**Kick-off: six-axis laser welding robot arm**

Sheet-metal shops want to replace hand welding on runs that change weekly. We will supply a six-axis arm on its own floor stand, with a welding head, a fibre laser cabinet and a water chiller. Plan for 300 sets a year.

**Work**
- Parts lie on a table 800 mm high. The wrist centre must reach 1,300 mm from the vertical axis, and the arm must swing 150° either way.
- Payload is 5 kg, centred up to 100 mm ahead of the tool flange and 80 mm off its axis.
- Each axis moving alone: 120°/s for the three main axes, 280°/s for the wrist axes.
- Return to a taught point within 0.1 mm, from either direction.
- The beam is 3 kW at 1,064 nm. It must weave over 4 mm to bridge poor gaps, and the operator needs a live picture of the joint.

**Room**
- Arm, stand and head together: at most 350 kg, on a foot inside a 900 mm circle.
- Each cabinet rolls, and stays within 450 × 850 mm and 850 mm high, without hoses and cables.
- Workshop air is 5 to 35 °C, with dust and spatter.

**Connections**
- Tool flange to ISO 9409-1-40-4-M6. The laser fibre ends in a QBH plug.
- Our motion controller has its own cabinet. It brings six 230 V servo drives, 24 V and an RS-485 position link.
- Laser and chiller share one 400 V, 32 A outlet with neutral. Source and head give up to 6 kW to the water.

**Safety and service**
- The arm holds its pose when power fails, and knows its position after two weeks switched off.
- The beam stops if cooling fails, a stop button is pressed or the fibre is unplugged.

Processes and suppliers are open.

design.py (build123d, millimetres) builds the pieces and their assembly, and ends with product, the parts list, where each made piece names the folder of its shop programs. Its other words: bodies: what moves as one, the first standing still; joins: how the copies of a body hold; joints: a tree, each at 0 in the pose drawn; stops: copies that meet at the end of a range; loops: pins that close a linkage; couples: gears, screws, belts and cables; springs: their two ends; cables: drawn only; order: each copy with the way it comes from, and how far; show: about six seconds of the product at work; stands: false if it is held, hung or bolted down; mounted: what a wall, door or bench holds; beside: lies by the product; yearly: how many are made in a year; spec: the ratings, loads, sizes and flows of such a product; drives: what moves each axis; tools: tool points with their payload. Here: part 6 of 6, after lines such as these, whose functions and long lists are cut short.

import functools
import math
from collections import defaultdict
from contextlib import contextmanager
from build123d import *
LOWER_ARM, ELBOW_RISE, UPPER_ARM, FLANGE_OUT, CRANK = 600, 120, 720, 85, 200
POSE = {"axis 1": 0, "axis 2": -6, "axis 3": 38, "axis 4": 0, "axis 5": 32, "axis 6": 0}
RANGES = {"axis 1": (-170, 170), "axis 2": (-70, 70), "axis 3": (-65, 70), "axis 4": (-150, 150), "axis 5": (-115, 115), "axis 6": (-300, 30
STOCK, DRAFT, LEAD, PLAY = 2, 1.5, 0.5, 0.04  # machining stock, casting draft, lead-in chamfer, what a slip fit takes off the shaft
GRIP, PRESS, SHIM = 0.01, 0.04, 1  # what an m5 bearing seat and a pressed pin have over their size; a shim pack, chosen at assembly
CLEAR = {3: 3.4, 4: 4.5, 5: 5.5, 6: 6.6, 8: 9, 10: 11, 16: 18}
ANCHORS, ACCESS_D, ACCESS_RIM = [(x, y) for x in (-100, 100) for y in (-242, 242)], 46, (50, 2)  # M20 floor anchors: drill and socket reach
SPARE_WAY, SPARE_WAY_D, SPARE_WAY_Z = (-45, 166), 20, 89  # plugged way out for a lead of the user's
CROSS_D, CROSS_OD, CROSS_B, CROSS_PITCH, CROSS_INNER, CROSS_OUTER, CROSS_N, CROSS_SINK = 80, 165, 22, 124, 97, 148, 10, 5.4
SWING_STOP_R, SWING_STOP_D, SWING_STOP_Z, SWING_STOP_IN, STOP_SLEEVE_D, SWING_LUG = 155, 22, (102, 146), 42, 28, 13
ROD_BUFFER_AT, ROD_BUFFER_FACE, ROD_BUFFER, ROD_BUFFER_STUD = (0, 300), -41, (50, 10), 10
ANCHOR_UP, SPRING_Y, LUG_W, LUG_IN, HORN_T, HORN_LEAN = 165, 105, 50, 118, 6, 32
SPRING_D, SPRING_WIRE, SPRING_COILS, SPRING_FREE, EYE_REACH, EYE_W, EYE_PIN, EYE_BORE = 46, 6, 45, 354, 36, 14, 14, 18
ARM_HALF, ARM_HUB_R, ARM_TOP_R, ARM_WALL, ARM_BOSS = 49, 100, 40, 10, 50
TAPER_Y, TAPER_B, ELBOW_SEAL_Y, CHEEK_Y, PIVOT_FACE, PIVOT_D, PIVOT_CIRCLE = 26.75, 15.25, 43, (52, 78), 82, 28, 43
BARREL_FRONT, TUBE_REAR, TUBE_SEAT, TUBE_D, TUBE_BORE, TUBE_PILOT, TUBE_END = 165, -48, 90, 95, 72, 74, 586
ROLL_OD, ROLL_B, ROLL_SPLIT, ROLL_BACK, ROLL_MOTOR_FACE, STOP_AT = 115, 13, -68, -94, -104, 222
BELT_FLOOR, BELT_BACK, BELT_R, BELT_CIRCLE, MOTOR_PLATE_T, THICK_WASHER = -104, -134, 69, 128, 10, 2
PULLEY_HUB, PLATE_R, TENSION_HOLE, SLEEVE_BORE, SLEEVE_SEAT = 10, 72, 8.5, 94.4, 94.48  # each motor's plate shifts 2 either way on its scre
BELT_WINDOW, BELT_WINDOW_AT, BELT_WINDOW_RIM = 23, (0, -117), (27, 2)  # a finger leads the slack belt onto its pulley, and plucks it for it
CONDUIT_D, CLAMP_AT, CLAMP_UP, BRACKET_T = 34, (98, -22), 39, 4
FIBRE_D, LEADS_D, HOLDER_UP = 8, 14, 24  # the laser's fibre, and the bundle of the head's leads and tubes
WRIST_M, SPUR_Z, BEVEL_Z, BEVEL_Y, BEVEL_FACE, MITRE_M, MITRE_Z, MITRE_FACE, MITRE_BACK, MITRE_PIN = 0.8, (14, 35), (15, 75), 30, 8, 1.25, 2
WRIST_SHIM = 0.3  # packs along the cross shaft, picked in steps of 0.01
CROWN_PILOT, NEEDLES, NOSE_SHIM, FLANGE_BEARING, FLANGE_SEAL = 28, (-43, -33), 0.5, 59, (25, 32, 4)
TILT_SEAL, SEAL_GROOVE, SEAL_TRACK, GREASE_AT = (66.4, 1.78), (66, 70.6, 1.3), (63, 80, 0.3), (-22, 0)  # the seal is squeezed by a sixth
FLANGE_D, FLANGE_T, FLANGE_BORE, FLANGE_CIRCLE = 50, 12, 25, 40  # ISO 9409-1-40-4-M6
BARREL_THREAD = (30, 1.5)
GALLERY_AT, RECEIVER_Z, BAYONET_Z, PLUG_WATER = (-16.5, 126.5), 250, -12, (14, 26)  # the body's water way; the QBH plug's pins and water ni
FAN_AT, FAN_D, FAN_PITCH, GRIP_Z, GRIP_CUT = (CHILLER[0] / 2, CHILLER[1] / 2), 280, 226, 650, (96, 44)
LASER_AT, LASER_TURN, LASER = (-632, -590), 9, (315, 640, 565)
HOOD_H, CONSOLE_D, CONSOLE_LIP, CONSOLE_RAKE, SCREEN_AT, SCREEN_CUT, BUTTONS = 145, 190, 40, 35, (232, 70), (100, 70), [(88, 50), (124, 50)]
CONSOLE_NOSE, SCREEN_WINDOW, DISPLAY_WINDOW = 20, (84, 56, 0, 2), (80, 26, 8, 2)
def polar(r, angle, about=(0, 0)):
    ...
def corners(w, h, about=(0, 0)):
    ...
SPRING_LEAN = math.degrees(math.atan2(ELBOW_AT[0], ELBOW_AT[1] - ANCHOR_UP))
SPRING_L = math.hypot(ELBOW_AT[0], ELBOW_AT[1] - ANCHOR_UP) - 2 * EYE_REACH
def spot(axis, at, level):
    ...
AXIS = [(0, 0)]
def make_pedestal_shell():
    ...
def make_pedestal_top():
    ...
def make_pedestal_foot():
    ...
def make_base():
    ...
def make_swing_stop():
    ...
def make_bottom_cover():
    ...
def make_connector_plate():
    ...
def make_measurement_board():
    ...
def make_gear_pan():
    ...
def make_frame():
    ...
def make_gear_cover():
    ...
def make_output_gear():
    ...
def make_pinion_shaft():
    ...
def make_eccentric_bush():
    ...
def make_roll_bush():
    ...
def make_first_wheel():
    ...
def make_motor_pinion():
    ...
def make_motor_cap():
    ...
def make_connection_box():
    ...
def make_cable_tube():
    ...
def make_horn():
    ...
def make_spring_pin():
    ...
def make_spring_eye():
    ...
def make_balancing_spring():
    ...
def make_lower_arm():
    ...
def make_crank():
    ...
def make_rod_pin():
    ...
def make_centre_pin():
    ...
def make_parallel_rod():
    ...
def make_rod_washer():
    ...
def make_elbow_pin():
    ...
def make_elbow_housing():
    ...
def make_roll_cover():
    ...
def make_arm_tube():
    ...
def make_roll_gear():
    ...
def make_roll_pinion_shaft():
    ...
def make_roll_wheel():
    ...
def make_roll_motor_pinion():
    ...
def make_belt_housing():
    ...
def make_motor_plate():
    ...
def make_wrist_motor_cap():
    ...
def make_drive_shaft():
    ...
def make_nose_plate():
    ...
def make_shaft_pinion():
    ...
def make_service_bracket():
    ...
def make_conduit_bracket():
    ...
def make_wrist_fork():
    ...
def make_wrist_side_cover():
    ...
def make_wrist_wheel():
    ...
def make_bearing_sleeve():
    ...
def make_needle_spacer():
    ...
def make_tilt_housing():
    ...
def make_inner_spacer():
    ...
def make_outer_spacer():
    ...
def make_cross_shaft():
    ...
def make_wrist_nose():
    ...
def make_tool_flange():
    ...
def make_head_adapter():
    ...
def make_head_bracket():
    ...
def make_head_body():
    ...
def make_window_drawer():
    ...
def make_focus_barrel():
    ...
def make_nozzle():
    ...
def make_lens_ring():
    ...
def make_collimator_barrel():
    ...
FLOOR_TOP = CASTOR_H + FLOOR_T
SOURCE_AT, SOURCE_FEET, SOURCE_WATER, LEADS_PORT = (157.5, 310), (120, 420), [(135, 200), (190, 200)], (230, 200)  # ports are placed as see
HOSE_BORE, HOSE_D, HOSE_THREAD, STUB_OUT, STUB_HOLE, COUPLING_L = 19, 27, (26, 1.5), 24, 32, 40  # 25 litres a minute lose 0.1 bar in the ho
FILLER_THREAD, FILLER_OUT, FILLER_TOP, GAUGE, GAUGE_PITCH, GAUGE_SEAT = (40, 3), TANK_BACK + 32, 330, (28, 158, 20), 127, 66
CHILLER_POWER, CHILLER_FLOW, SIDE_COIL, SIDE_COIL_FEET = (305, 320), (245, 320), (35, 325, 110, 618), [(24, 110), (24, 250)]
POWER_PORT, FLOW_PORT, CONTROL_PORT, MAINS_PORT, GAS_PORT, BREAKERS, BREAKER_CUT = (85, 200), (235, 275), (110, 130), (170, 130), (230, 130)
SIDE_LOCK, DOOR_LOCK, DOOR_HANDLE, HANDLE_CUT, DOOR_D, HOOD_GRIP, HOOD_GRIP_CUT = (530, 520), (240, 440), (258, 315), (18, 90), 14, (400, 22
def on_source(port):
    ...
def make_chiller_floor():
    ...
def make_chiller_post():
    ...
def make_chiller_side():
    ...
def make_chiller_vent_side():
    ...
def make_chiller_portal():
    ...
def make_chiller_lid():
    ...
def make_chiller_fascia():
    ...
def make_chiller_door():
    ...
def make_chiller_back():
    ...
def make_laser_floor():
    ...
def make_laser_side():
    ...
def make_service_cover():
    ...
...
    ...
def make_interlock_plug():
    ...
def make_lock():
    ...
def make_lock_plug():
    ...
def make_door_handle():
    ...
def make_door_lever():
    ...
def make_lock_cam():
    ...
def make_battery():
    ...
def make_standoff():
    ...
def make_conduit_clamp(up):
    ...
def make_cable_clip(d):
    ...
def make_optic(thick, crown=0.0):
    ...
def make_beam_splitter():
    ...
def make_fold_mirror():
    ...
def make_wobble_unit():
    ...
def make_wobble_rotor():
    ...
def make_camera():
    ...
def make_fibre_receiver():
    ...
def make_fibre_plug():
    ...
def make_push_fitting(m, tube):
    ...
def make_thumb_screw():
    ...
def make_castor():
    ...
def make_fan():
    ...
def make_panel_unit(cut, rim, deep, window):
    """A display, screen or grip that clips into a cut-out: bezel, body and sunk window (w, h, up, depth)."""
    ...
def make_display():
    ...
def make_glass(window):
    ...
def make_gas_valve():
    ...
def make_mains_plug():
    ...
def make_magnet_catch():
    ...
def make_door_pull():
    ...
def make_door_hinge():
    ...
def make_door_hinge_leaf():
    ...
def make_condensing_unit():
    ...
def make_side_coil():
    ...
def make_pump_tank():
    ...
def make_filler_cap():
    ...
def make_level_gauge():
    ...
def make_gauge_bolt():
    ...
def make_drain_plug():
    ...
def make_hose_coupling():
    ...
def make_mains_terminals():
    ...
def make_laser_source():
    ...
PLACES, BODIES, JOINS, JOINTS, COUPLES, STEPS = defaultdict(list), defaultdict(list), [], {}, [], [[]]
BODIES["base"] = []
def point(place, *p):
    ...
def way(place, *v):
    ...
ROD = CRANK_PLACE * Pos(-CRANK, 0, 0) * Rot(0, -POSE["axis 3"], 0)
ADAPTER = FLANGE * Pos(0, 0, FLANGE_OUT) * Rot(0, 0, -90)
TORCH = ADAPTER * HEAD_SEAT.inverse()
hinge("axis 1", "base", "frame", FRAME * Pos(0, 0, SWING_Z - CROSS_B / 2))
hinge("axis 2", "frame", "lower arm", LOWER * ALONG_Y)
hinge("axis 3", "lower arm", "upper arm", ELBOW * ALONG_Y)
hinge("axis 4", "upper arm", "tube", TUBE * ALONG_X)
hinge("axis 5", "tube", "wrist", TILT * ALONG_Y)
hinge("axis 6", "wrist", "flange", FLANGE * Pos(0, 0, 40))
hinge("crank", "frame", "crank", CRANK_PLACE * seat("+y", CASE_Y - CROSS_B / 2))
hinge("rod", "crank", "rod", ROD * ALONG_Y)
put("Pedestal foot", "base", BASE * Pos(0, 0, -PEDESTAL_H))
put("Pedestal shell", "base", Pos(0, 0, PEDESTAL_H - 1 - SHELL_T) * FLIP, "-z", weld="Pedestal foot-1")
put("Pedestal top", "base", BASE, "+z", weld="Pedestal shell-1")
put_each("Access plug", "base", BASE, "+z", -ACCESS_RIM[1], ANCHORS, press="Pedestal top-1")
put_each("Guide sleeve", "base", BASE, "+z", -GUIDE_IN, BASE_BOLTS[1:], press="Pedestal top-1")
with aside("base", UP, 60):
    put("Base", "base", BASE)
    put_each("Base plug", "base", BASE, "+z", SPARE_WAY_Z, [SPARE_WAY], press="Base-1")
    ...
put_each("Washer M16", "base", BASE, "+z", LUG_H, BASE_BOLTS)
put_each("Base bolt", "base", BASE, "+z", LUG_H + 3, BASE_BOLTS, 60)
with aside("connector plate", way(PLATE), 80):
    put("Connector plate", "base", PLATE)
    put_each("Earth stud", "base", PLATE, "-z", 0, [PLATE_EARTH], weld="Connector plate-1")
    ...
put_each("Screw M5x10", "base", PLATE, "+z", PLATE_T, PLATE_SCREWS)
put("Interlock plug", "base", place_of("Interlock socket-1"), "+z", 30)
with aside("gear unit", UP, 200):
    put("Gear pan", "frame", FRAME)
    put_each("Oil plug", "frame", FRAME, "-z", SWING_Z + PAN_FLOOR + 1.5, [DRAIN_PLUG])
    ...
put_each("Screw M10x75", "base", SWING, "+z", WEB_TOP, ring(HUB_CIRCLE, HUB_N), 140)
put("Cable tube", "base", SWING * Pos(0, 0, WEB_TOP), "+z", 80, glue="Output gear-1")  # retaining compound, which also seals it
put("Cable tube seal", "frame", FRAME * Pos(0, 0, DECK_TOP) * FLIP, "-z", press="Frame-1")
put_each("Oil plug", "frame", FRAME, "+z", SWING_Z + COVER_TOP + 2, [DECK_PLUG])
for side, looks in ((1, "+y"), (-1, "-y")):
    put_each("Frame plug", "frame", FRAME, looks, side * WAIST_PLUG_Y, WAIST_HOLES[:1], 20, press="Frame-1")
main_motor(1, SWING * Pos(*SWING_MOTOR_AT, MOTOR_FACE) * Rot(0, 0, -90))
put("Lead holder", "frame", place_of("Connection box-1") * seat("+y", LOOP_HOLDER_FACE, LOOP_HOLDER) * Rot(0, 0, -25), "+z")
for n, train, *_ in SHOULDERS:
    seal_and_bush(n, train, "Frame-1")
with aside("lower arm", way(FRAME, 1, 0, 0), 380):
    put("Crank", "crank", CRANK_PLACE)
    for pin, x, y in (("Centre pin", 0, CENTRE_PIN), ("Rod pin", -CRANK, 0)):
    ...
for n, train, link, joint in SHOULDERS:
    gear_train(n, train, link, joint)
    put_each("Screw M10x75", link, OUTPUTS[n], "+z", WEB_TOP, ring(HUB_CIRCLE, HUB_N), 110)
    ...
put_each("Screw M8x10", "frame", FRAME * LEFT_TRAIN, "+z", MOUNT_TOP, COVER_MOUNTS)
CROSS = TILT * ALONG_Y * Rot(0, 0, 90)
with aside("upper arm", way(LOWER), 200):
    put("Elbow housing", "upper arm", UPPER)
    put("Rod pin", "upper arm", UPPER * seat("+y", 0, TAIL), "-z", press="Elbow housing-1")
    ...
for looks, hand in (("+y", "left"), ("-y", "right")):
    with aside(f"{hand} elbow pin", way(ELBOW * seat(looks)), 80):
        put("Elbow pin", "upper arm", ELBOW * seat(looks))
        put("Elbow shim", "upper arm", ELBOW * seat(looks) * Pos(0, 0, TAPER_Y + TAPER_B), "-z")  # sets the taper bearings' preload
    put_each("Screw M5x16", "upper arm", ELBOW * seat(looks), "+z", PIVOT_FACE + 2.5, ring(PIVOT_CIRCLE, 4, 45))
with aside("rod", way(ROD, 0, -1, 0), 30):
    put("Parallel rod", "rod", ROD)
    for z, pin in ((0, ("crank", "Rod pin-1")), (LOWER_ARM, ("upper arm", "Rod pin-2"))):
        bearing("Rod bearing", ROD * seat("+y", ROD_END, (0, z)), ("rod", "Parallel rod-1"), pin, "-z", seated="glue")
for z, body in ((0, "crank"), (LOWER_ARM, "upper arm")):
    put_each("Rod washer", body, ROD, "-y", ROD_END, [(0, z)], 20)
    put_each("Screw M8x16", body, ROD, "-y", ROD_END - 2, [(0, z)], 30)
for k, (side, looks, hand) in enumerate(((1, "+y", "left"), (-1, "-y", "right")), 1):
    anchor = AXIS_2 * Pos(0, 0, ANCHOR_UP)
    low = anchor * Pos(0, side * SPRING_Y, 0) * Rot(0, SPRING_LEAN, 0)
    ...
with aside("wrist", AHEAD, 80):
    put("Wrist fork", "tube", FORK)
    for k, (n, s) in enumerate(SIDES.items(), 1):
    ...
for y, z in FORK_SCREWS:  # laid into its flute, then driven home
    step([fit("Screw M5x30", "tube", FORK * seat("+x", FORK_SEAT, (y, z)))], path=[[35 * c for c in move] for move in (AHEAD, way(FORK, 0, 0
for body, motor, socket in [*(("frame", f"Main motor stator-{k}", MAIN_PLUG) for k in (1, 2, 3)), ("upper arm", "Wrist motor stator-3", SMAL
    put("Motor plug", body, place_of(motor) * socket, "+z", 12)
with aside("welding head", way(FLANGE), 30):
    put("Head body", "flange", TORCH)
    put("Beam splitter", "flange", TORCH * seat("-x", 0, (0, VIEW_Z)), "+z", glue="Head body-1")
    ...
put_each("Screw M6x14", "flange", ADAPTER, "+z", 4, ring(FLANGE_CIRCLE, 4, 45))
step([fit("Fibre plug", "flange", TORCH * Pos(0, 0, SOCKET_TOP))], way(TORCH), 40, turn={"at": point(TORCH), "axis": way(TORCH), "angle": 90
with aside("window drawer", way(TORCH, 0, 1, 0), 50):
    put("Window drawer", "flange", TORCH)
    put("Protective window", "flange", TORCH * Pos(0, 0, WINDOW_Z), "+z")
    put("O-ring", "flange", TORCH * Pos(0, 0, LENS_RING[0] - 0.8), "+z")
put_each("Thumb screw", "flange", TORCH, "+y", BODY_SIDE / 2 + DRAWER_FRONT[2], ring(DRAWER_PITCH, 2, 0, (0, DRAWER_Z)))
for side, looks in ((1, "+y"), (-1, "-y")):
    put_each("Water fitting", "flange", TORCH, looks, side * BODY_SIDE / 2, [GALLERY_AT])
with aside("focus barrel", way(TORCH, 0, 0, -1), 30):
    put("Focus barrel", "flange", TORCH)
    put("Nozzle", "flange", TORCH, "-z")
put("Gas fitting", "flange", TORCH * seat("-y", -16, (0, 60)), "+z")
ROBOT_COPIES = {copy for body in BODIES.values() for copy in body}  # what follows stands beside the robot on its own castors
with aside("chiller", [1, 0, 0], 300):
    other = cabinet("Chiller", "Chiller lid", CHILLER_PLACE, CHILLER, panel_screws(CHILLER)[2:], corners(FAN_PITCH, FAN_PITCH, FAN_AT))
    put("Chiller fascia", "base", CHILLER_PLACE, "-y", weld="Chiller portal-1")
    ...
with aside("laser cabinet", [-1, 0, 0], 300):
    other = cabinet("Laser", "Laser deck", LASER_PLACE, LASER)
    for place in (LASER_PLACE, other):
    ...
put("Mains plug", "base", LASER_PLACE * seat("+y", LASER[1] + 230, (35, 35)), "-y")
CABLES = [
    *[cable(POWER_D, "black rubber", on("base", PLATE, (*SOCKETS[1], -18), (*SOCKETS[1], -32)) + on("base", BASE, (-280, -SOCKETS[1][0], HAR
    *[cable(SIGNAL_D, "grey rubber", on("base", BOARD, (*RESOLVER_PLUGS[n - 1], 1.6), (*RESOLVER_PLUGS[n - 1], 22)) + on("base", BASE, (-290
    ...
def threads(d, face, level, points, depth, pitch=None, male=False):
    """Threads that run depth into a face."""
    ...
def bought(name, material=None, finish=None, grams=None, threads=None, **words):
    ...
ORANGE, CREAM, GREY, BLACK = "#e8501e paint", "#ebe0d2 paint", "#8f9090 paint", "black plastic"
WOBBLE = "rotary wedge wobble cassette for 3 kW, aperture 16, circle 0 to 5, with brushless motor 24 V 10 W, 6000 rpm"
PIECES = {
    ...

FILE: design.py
    "Button nut": bought("panel nut M16 x 1", "brass", "nickel", 4, threads(16, "-z", 0, AXIS, 4, 1)),
    "Wobble rotor": bought(WOBBLE, "glass", "clear", 6),
    "Side coil": bought("finned condenser coil 290 x 508 x 40 on two feet", "aluminium", "black paint", 3200, threads(6, "-z", FLOOR_TOP, SIDE_COIL_FEET, 9)),
    "Filler cap": bought("vented screw cap 40 x 3 with seal", "PP", BLACK, 12, threads(FILLER_THREAD[0], "-z", -12, AXIS, 12, FILLER_THREAD[1])),
    "Level gauge": bought("column level gauge, centres 127, with seals", "copolyester", "clear", 85),
    "Gauge bolt": bought("banjo bolt M10 x 30 with seal", "stainless steel", "stainless steel", 27, threads(10, "-z", -30, AXIS, 14, male=True)),
    "Drain plug": bought("drain plug DIN 910 M16 x 1.5 with seal", "stainless steel", "stainless steel", 38, threads(16, "+z", 0, AXIS, 10, 1.5, True)),
    "Hose coupling": bought("swivel nut M26 x 1.5 with crimped ferrule, for hose of 19 bore, 10 bar", "stainless steel", "stainless steel", 140, threads(HOSE_THREAD[0], "-z", -11, AXIS, 11, HOSE_THREAD[1])),
    "Mains terminals": bought("terminal blocks 6 mm2 on a rail, 800 V 41 A: L1, L2, L3, N, and two PE that are bonded to the rail", "PA6 V0", "grey plastic", 130),
    "Door pull": bought("square finger pull 32 x 28 for an M6 screw", "ABS", "#d9d0c4 plastic", 3),
    "Frame plug": bought("ribbed hole plug 9, wide flat head", "LDPE", BLACK, 1),
    "Laser source": bought("fibre laser source 3 kW, 1064 nm, 380 V, water-cooled", "aluminium", "dark grey paint", 42000, threads(6, "-z", 0, corners(*SOURCE_FEET), 9)
                           + threads(HOSE_THREAD[0], "+y", LASER[1] - SOURCE_AT[1] + STUB_OUT, [on_source(p) for p in SOURCE_WATER], 14, HOSE_THREAD[1], True)),
}


def copies(piece, shape):
    return [place * shape for place in PLACES[piece]]


if __name__ == "__main__":
    assembly = Compound(children=[
        *copies("Pedestal foot", make_pedestal_foot()),  # Pedestal foot
        *copies("Pedestal shell", make_pedestal_shell()),  # Pedestal shell
        *copies("Pedestal top", make_pedestal_top()),  # Pedestal top
        *copies("Connector plate", make_connector_plate()),  # Connector plate
        *copies("Horn", make_horn()),  # Horn
        *copies("Service bracket", make_service_bracket()),  # Service bracket
        *copies("Conduit bracket", make_conduit_bracket()),  # Conduit bracket
        *copies("Base", make_base()),  # Base
        *copies("Gear pan", make_gear_pan()),  # Gear pan
        *copies("Frame", make_frame()),  # Frame
        *copies("Gear cover", make_gear_cover()),  # Gear cover
        *copies("Crank", make_crank()),  # Crank
        *copies("Parallel rod", make_parallel_rod()),  # Parallel rod
        *copies("Lower arm", make_lower_arm()),  # Lower arm
        *copies("Elbow housing", make_elbow_housing()),  # Elbow housing
        *copies("Roll cover", make_roll_cover()),  # Roll cover
        *copies("Wrist fork", make_wrist_fork()),  # Wrist fork
        *copies("Motor cap", make_motor_cap()),  # Motor cap
        *copies("Connection box", make_connection_box()),  # Connection box
        *copies("Belt housing", make_belt_housing()),  # Belt housing
        *copies("Motor plate", make_motor_plate()),  # Motor plate
        *copies("Wrist motor cap", make_wrist_motor_cap()),  # Wrist motor cap
        *copies("Nose plate", make_nose_plate()),  # Nose plate
        *copies("Wrist side cover", make_wrist_side_cover()),  # Wrist side cover
        *copies("Tilt housing", make_tilt_housing()),  # Tilt housing
        *copies("Wrist nose", make_wrist_nose()),  # Wrist nose
        *copies("Arm tube", make_arm_tube()),  # Arm tube
        *copies("Spring eye", make_spring_eye()),  # Spring eye
        *copies("Balancing spring", make_balancing_spring()),  # Balancing spring
        *copies("Output gear", make_output_gear()),  # Output gear
        *copies("Pinion shaft", make_pinion_shaft()),  # Pinion shaft
        *copies("First wheel", make_first_wheel()),  # First wheel
        *copies("Motor pinion", make_motor_pinion()),  # Motor pinion
        *copies("Roll gear", make_roll_gear()),  # Roll gear
        *copies("Roll pinion shaft", make_roll_pinion_shaft()),  # Roll pinion shaft
        *copies("Roll wheel", make_roll_wheel()),  # Roll wheel
        *copies("Roll motor pinion", make_roll_motor_pinion()),  # Roll motor pinion
        *copies("Shaft pinion", make_shaft_pinion()),  # Shaft pinion
        *copies("Wrist wheel", make_wrist_wheel()),  # Wrist wheel
        *copies("Rod pin", make_rod_pin()),  # Rod pin
        *copies("Centre pin", make_centre_pin()),  # Centre pin
        *copies("Spring pin", make_spring_pin()),  # Spring pin
        *copies("Cross shaft", make_cross_shaft()),  # Cross shaft
        *copies("Tool flange", make_tool_flange()),  # Tool flange
        *copies("Elbow pin", make_elbow_pin()),  # Elbow pin
        *copies("Cable tube", make_cable_tube()),  # Cable tube
        *copies("Drive shaft", make_drive_shaft()),  # Drive shaft
        *copies("Bearing sleeve", make_bearing_sleeve()),  # Bearing sleeve
        *copies("Inner spacer", make_inner_spacer()),  # Inner spacer
        *copies("Outer spacer", make_outer_spacer()),  # Outer spacer
        *copies("Head adapter", make_head_adapter()),  # Head adapter
        *copies("Head bracket", make_head_bracket()),  # Head bracket
        *copies("Head body", make_head_body()),  # Head body
        *copies("Focus barrel", make_focus_barrel()),  # Focus barrel
        *copies("Collimator barrel", make_collimator_barrel()),  # Collimator barrel
        *copies("Lens ring", make_lens_ring()),  # Lens ring
        *copies("Nozzle", make_nozzle()),  # Nozzle
        *copies("Measurement board", make_measurement_board()),  # Measurement board
        *copies("Chiller floor", make_chiller_floor()),  # Chiller floor
        *copies("Laser floor", make_laser_floor()),  # Laser floor
        *copies("Chiller side", make_chiller_side()),  # Chiller side
        *copies("Chiller portal", make_chiller_portal()),  # Chiller portal
        *copies("Chiller lid", make_chiller_lid()),  # Chiller lid
        *copies("Chiller fascia", make_chiller_fascia()),  # Chiller fascia
        *copies("Chiller door", make_chiller_door()),  # Chiller door
        *copies("Chiller back", make_chiller_back()),  # Chiller back

        *copies("Laser side", make_laser_side()),  # Laser side
        *copies("Laser portal", make_laser_portal()),  # Laser portal
        *copies("Laser deck", make_laser_deck()),  # Laser deck
        *copies("Laser back", make_laser_back()),  # Laser back
        *copies("Hood", make_hood()),  # Hood
        *copies("Hood end", make_hood_end()),  # Hood end
        *copies("Laser door", make_laser_door()),  # Laser door
        *copies("Console", make_console()),  # Console
        *copies("Console cheek", make_console_cheek()),  # Console cheek
        *copies("Screw M3x6", make_cap_screw(3, 6)),  # Screw M3x6
        *copies("Screw M3x8", make_cap_screw(3, 8)),  # Screw M3x8
        *copies("Screw M3x10", make_cap_screw(3, 10)),  # Screw M3x10
        *copies("Screw M4x16", make_cap_screw(4, 16)),  # Screw M4x16
        *copies("Screw M4x20", make_cap_screw(4, 20)),  # Screw M4x20
        *copies("Screw M4x45", make_cap_screw(4, 45)),  # Screw M4x45
        *copies("Screw M4x70", make_cap_screw(4, 70)),  # Screw M4x70
        *copies("Screw M5x10", make_cap_screw(5, 10)),  # Screw M5x10
        *copies("Screw M5x12", make_cap_screw(5, 12)),  # Screw M5x12
        *copies("Screw M5x16", make_cap_screw(5, 16)),  # Screw M5x16
        *copies("Screw M5x25", make_cap_screw(5, 25)),  # Screw M5x25
        *copies("Screw M5x30", make_cap_screw(5, 30)),  # Screw M5x30
        *copies("Screw M5x60", make_cap_screw(5, 60)),  # Screw M5x60
        *copies("Screw M6x14", make_cap_screw(6, 14)),  # Screw M6x14
        *copies("Screw M6x20", make_cap_screw(6, 20)),  # Screw M6x20
        *copies("Screw M8x16", make_cap_screw(8, 16)),  # Screw M8x16
        *copies("Screw M8x25", make_cap_screw(8, 25)),  # Screw M8x25
        *copies("Screw M8x30", make_cap_screw(8, 30)),  # Screw M8x30
        *copies("Screw M10x75", make_cap_screw(10, 75)),  # Screw M10x75
        *copies("Screw M12x8", make_cap_screw(12, 8)),  # Screw M12x8
        *copies("Button screw M6x8", make_button_screw(6, 8)),  # Button screw M6x8
        *copies("Button screw M6x10", make_button_screw(6, 10)),  # Button screw M6x10
        *copies("Button screw M6x12", make_button_screw(6, 12)),  # Button screw M6x12
        *copies("Set screw M4x5", make_set_screw(4, 5)),  # Set screw M4x5
        *copies("Set screw M5x10", make_set_screw(5, 10)),  # Set screw M5x10
        *copies("Set screw M5x6", make_set_screw(5, 6)),  # Set screw M5x6
        *copies("Pin 4x16", make_dowel(4, 16)),  # Pin 4x16
        *copies("Pin 6x12", make_dowel(6, 12)),  # Pin 6x12
        *copies("Pin 8x20", make_dowel(8, 20)),  # Pin 8x20
        *copies("Coiled pin 2.5x12", make_coiled_pin(2.5, 12)),  # Coiled pin 2.5x12
        *copies("Coiled pin 2.5x16", make_coiled_pin(2.5, 16)),  # Coiled pin 2.5x16
        *copies("Coiled pin 3x18", make_coiled_pin(3, 18)),  # Coiled pin 3x18
        *copies("Coiled pin 3x8", make_coiled_pin(3, 8)),  # Coiled pin 3x8
        *copies("Bearing 688 outer", make_ball_outer("688")),  # Bearing 688 outer
        *copies("Bearing 688 inner", make_ball_inner("688")),  # Bearing 688 inner
        *copies("Bearing 6800 outer", make_ball_outer("6800")),  # Bearing 6800 outer
        *copies("Bearing 6800 inner", make_ball_inner("6800")),  # Bearing 6800 inner
        *copies("Bearing 6900 outer", make_ball_outer("6900")),  # Bearing 6900 outer
        *copies("Bearing 6900 inner", make_ball_inner("6900")),  # Bearing 6900 inner
        *copies("Bearing 6804 outer", make_ball_outer("6804")),  # Bearing 6804 outer
        *copies("Bearing 6804 inner", make_ball_inner("6804")),  # Bearing 6804 inner
        *copies("Bearing 6004 outer", make_ball_outer("6004")),  # Bearing 6004 outer
        *copies("Bearing 6004 inner", make_ball_inner("6004")),  # Bearing 6004 inner
        *copies("Base bolt", make_base_bolt()),  # Base bolt
        *copies("Tie screw", make_cap_screw(5, 160)),  # Tie screw
        *copies("Washer M16", make_ring(17, 30, 3)),  # Washer M16
        *copies("End washer", make_ring(8.4, 24, 2)),  # End washer
        *copies("Rod washer", make_rod_washer()),  # Rod washer
        *copies("Shim ring", make_ring(15.1, 21, 1)),  # Shim ring
        *copies("Roll shim", make_ring(10.1, 14, 1)),  # Roll shim
        *copies("Key 6x14", make_parallel_key(6, 14)),  # Key 6x14
        *copies("Key 4x10", make_parallel_key(4, 10)),  # Key 4x10
        *copies("Eye bush", make_ring(EYE_PIN + 0.02, EYE_BORE + 0.03, EYE_W)),  # Eye bush
        *copies("Oil plug", make_oil_plug()),  # Oil plug
        *copies("Main bearing outer", make_cross_outer()),  # Main bearing outer
        *copies("Main bearing inner", make_cross_inner()),  # Main bearing inner
        *copies("Tube bearing outer", make_tube_bearing_ring(ROLL_OD)),  # Tube bearing outer
        *copies("Tube bearing inner", make_tube_bearing_ring(TUBE_SEAT)),  # Tube bearing inner
        *copies("Elbow bearing outer", make_taper_outer()),  # Elbow bearing outer
        *copies("Elbow bearing inner", make_taper_inner()),  # Elbow bearing inner
        *copies("End cap", make_end_cap()),  # End cap
        *copies("Hub seal", make_lip_seal(CROSS_D - PLAY, 100, 10)),  # Hub seal
        *copies("Cable tube seal", make_lip_seal(40, 80, 10)),  # Cable tube seal
        *copies("Tube seal", make_lip_seal(TUBE_D, ROLL_OD, 8)),  # Tube seal
        *copies("Elbow seal", make_lip_seal(PIVOT_D - PLAY, 47, ARM_BOSS - ELBOW_SEAL_Y)),  # Elbow seal
        *copies("Main motor stator", make_main_motor_stator()),  # Main motor stator
        *copies("Main motor rotor", make_main_motor_rotor()),  # Main motor rotor
        *copies("Wrist motor stator", make_wrist_motor_stator()),  # Wrist motor stator
        *copies("Wrist motor rotor", make_wrist_motor_rotor()),  # Wrist motor rotor
        *copies("Motor pulley", make_pulley(False)),  # Motor pulley
        *copies("Shaft pulley", make_pulley(True)),  # Shaft pulley
        *copies("Timing belt", make_timing_belt()),  # Timing belt
        *copies("Bevel pinion", make_bevel_pinion()),  # Bevel pinion
        *copies("Crown wheel", make_crown_wheel()),  # Crown wheel
        *copies("Mitre gear", make_mitre_gear()),  # Mitre gear
        *copies("Buffer", make_buffer()),  # Buffer
        *copies("Window boot", make_window_boot()),  # Window boot
        *copies("Centre cap", make_centre_cap()),  # Centre cap
        *copies("Power socket", make_socket()),  # Power socket
        *copies("Signal socket", make_socket()),  # Signal socket
        *copies("Push button", make_panel_knob(20, 8)),  # Push button
        *copies("Lock", make_lock()),  # Lock
        *copies("Battery", make_battery()),  # Battery
        *copies("Washer M4", make_ring(4.3, 14, THICK_WASHER)),  # Washer M4
        *copies("Clinch nut", make_clinch_nut()),  # Clinch nut
        *copies("Elbow shim", make_ring(20.1, 27.9, SHIM)),  # Elbow shim
        *copies("Tube shim", make_ring(TUBE_SEAT + 0.2, 98, SHIM)),  # Tube shim
        *copies("Short pulley spacer", make_ring(8.1, 10.5, 2)),  # Short pulley spacer
        *copies("Long pulley spacer", make_ring(8.1, 10.5, 8)),  # Long pulley spacer
        *copies("Earth stud", make_earth_stud()),  # Earth stud
        *copies("Cable gland", make_cable_gland()),  # Cable gland
        *copies("Gland nut", make_gland_nut()),  # Gland nut
        *copies("Gas valve", make_gas_valve()),  # Gas valve
        *copies("Main breaker", make_panel_unit(BREAKER_CUT, 4, 55, (40, 24, 0, 3))),  # Main breaker
        *copies("Mains plug", make_mains_plug()),  # Mains plug
        *copies("Magnet catch", make_magnet_catch()),  # Magnet catch
        *copies("Standoff", make_standoff()),  # Standoff
        *copies("Conduit clamp", make_conduit_clamp(CLAMP_UP)),  # Conduit clamp
        *copies("Collimating lens", make_optic(3, 1.6)),  # Collimating lens
        *copies("O-ring", make_o_ring(18, 2)),  # O-ring
        *copies("Focus lens", make_optic(3, 1)),  # Focus lens
        *copies("Protective window", make_optic(2)),  # Protective window
        *copies("Beam splitter", make_beam_splitter()),  # Beam splitter
        *copies("Fold mirror", make_fold_mirror()),  # Fold mirror
        *copies("Wobble unit", make_wobble_unit()),  # Wobble unit
        *copies("Camera", make_camera()),  # Camera
        *copies("Fibre plug", make_fibre_plug()),  # Fibre plug
        *copies("Gas fitting", make_push_fitting(5, 4)),  # Gas fitting
        *copies("Castor", make_castor()),  # Castor
        *copies("Harness grip", make_harness_grip()),  # Harness grip
        *copies("Grommet", make_grommet(20, LEADS_D)),  # Grommet
        *copies("Fibre outlet", make_fibre_outlet()),  # Fibre outlet
        *copies("Fan", make_fan()),  # Fan
        *copies("Display", make_display()),  # Display
        *copies("Display glass", make_glass(DISPLAY_WINDOW)),  # Display glass
        *copies("Screen", make_panel_unit(SCREEN_CUT, 9, 25, SCREEN_WINDOW)),  # Screen
        *copies("Screen glass", make_glass(SCREEN_WINDOW)),  # Screen glass
        *copies("Grip", make_panel_unit(GRIP_CUT, 6, 22, (86, 34, 0, 24))),  # Grip
        *copies("Door handle", make_door_handle()),  # Door handle
        *copies("Door hinge", make_door_hinge()),  # Door hinge
        *copies("Condensing unit", make_condensing_unit()),  # Condensing unit
        *copies("Pump and tank", make_pump_tank()),  # Pump and tank
        *copies("Intermediate bearing outer", make_mid_bearing_outer()),  # Intermediate bearing outer
        *copies("Intermediate bearing inner", make_mid_bearing_inner()),  # Intermediate bearing inner
        *copies("Eccentric bush", make_eccentric_bush()),  # Eccentric bush
        *copies("Coiled pin 2x6", make_coiled_pin(2, 6)),  # Coiled pin 2x6
        *copies("Rod bearing outer", make_rod_bearing_ring(1)),  # Rod bearing outer
        *copies("Rod bearing inner", make_rod_bearing_ring(0)),  # Rod bearing inner
        *copies("Buffer screw", make_cap_screw(8, 25)),  # Buffer screw
        *copies("Rod buffer", make_stud_buffer(*ROD_BUFFER, ROD_BUFFER_STUD, 10)),  # Rod buffer
        *copies("Swing stop", make_swing_stop()),  # Swing stop
        *copies("Bottom cover", make_bottom_cover()),  # Bottom cover
        *copies("Access plug", make_hole_plug(ACCESS_D, ACCESS_RIM, 10)),  # Access plug
        *copies("Guide sleeve", make_guide_sleeve()),  # Guide sleeve
        *copies("Belt plug", make_hole_plug(BELT_WINDOW, BELT_WINDOW_RIM, 6)),  # Belt plug
        *copies("Seal sleeve", make_ring(SLEEVE_BORE, TUBE_D, 21)),  # Seal sleeve
        *copies("Screw M3x12", make_cap_screw(3, 12)),  # Screw M3x12
        *copies("Needle bearing cup", make_needle_bearing_cup()),  # Needle bearing cup
        *copies("Needle bearing needles", make_needle_bearing_needles()),  # Needle bearing needles
        *copies("Tilt seal", make_o_ring(*TILT_SEAL)),  # Tilt seal
        *copies("Seal track", make_ring(*SEAL_TRACK)),  # Seal track
        *copies("Flange seal", make_narrow_seal(*FLANGE_SEAL)),  # Flange seal
        *copies("Nose shim", make_ring(BARREL_THREAD[0] + 0.2, 37, NOSE_SHIM)),  # Nose shim
        *copies("Window drawer", make_window_drawer()),  # Window drawer
        *copies("Fibre receiver", make_fibre_receiver()),  # Fibre receiver
        *copies("Set screw M4x10", make_set_screw(4, 10)),  # Set screw M4x10
        *copies("Thumb screw", make_thumb_screw()),  # Thumb screw
        *copies("Water fitting", make_push_fitting(6, 6)),  # Water fitting
        *copies("Motor plug", make_motor_plug()),  # Motor plug
        *copies("Screw M8x10", make_cap_screw(8, 10)),  # Screw M8x10
        *copies("Fibre clip", make_cable_clip(FIBRE_D)),  # Fibre clip
        *copies("Lead clip", make_cable_clip(LEADS_D)),  # Lead clip
        *copies("Lead holder", make_conduit_clamp(HOLDER_UP)),  # Lead holder
        *copies("Lock plug", make_lock_plug()),  # Lock plug
        *copies("Door lever", make_door_lever()),  # Door lever
        *copies("Lock cam", make_lock_cam()),  # Lock cam
        *copies("Door hinge leaf", make_door_hinge_leaf()),  # Door hinge leaf
        *copies("Chiller post", make_chiller_post()),  # Chiller post
        *copies("Service cover", make_service_cover()),  # Service cover
        *copies("Lock keeper", make_lock_keeper()),  # Lock keeper
        *copies("Emergency stop", make_emergency_stop()),  # Emergency stop
        *copies("Key switch", make_panel_knob(20, 10)),  # Key switch
        *copies("Emission lamp", make_panel_knob(20, 7)),  # Emission lamp
        *copies("Chiller breaker", make_panel_unit(BREAKER_CUT, 4, 55, (40, 24, 0, 3))),  # Chiller breaker
        *copies("Interlock socket", make_socket()),  # Interlock socket
        *copies("Interlock plug", make_interlock_plug()),  # Interlock plug
        *copies("Cover hook", make_cover_hook()),  # Cover hook
        *copies("Hood grip", make_panel_unit(HOOD_GRIP_CUT, 4, 14, (38, 13, 0, 16))),  # Hood grip
        *copies("Base plug", make_hole_plug(SPARE_WAY_D, (34, 3), 10)),  # Base plug
        *copies("Bracket grommet", make_grommet(20, LEADS_D, BRACKET_T)),  # Bracket grommet
        *copies("Roll bush", make_roll_bush()),  # Roll bush
        *copies("Needle spacer", make_needle_spacer()),  # Needle spacer
        *copies("Wrist shim", make_ring(19, 21.9, WRIST_SHIM)),  # Wrist shim
        *copies("Crown shim", make_crown_shim()),  # Crown shim
        *copies("Stop sleeve", make_ring(SWING_STOP_D + 0.1, STOP_SLEEVE_D, SWING_STOP_Z[1] - SWING_STOP_Z[0])),  # Stop sleeve
        *copies("Brake button", make_panel_knob(20, 8)),  # Brake button
        *copies("Button guard", make_button_guard()),  # Button guard
        *copies("Button nut", make_button_nut()),  # Button nut
        *copies("Wobble rotor", make_wobble_rotor()),  # Wobble rotor
        *copies("Chiller vent side", make_chiller_vent_side()),  # Chiller vent side
        *copies("Side coil", make_side_coil()),  # Side coil
        *copies("Filler cap", make_filler_cap()),  # Filler cap
        *copies("Level gauge", make_level_gauge()),  # Level gauge
        *copies("Gauge bolt", make_gauge_bolt()),  # Gauge bolt
        *copies("Drain plug", make_drain_plug()),  # Drain plug
        *copies("Hose coupling", make_hose_coupling()),  # Hose coupling
        *copies("Mains terminals", make_mains_terminals()),  # Mains terminals
        *copies("Door pull", make_door_pull()),  # Door pull
        *copies("Frame plug", make_hole_plug(CLEAR[8], (20, 3), 8)),  # Frame plug
        *copies("Laser source", make_laser_source()),  # Laser source
    ])

# A straight seam, 685 long, welded with the beam leaning 25 degrees; axes 1 to 6
SEAM = [(-5.6, 20.5, 30.7, 75.7, 35.6, -80.7), (3.6, 26.6, 22, 76.7, 30.5, -73.5), (11.2, 34.4, 10.2, 72.5, 26.5, -62.3), (17.5, 44, -5.2, 61.4, 24.5, -45.5), (22.6, 56.3, -26.2, 44.4, 26.3, -23.5)]


def go(pose, seconds, **words):
    """A move to a pose; the springs draw their eyes into line."""
    move = {name: round(angle - POSE[name], 1) for name, angle in zip(POSE, pose)}
    x, z = polar(LOWER_ARM, 90 - POSE["axis 2"] - move["axis 2"])
    lean = math.degrees(math.atan2(x, z - ANCHOR_UP)) - SPRING_LEAN
    eyes = {f"{hand} {end} eye": round(angle, 1) for hand in ("left", "right") for end, angle in (("lower", lean), ("upper", lean - move["axis 2"] - move["axis 3"]))}
    return {"move": move | eyes, "seconds": seconds, **words}


product = {
    "name": "Six-axis laser welding robot",
    "yearly": 300,
    "pieces": PIECES,
    "bodies": BODIES,
    # Screws are class 12.9 and set with thread lock; the gear cases' joint faces and motor flanges are closed with liquid sealant
    "joins": JOINS,
    "joints": list(JOINTS.values()),  # the bare arm's ranges; the controller also keeps axes 2 and 3 together, and the head's camera, clear of the links
    "loops": [{"between": ["rod", "upper arm"], "at": point(ROD, 0, 0, LOWER_ARM), "axis": way(ROD, 0, 1, 0)},
              {"between": ["mitre", "cross shaft"], "at": point(CROSS, 6.5, 0, -MITRE_PIN), "axis": way(CROSS, 1, 0, 0)}],
    "stops": [{"joint": joint, "at": RANGES[joint][end] - POSE[joint], "between": pair} for joint, ends, pair in (
        ("axis 1", (0, 1), ["Gear pan-1", "Stop sleeve-1"]), ("axis 2", (0, 1), ["Buffer-1", "Frame-1"]), ("axis 3", (1,), ["Parallel rod-1", "Rod buffer-1"])) for end in ends],
    "couples": COUPLES,
    "springs": [{"copy": f"Balancing spring-{k}", "from": [f"{hand} lower eye", point(place)], "to": [f"{hand} upper eye", point(place, 0, 0, SPRING_L)]}
                for k, hand, place in zip((1, 2), ("left", "right"), PLACES["Balancing spring"])],
    "drives": [  # 3.5 N m x 128.5 x 0.95 on the main axes; 0.64 N m x 56 on axis 4 and x 50 in the wrist; the controller limits the current to what gears and bearings bear
        {"joint": "axis 1", "by": ["Main motor stator-1", "Main motor rotor-1"], "rated": 425, "peak": 600, "speed": 120, "brake": True},
        {"joint": "axis 2", "by": ["Main motor stator-2", "Main motor rotor-2"], "rated": 425, "peak": 600, "speed": 120, "brake": True},
        {"joint": "axis 3", "by": ["Main motor stator-3", "Main motor rotor-3"], "rated": 425, "peak": 600, "speed": 120, "brake": True, "with": "axis 2"},
        {"joint": "axis 4", "by": ["Wrist motor stator-3", "Wrist motor rotor-3"], "rated": 33, "peak": 70, "speed": 280, "brake": True},
        {"joint": "axis 5", "by": ["Wrist motor stator-1", "Wrist motor rotor-1"], "rated": 15, "peak": 28, "speed": 280, "brake": True},
        {"joint": "axis 6", "by": ["Wrist motor stator-2", "Wrist motor rotor-2"], "rated": 5, "peak": 9, "speed": 280, "brake": True, "with": "axis 5"},
        {"joint": "wobble", "by": ["Wobble unit-1", "Wobble rotor-1"], "rated": 0.01, "peak": 0.02, "speed": 36000},
    ],
    "tools": [{"on": "Tool flange-1", "at": point(ADAPTER), "payload_kg": 5}],
    "cables": CABLES,
    "order": STEPS[0],  # weldments are coated before anything is screwed to them, and a fixture stretches the springs onto their pins
    "stands": False,
    "mounted": ["Pedestal foot-1"],
    "beside": [copy for body in BODIES.values() for copy in body if copy not in ROBOT_COPIES],
    "show": [go((-6, 12, 28, 76, 36, -81), 1.2), go(SEAM[0], 0.6), *[go(pose, 0.7, steady=True) for pose in SEAM[1:]], go((35, 42, -34, 30, 55, -10), 0.8), go(POSE.values(), 1.4)],
    "spec": {
        "grams": 298000,
        "mates": [["Tool flange-1", f"PCD {FLANGE_CIRCLE}"]],
        "flows": [{"of": "shield gas", "bar": 1, "in": point(TORCH, 0, -22, 60), "out": point(TORCH, 0, 0, 3), "bore": 2},
                  {"of": "water", "bar": 4, "in": point(TORCH, *spot("y", GALLERY_AT, 29)), "out": point(TORCH, *spot("y", GALLERY_AT, -29)), "bore": 3}],
    },
}
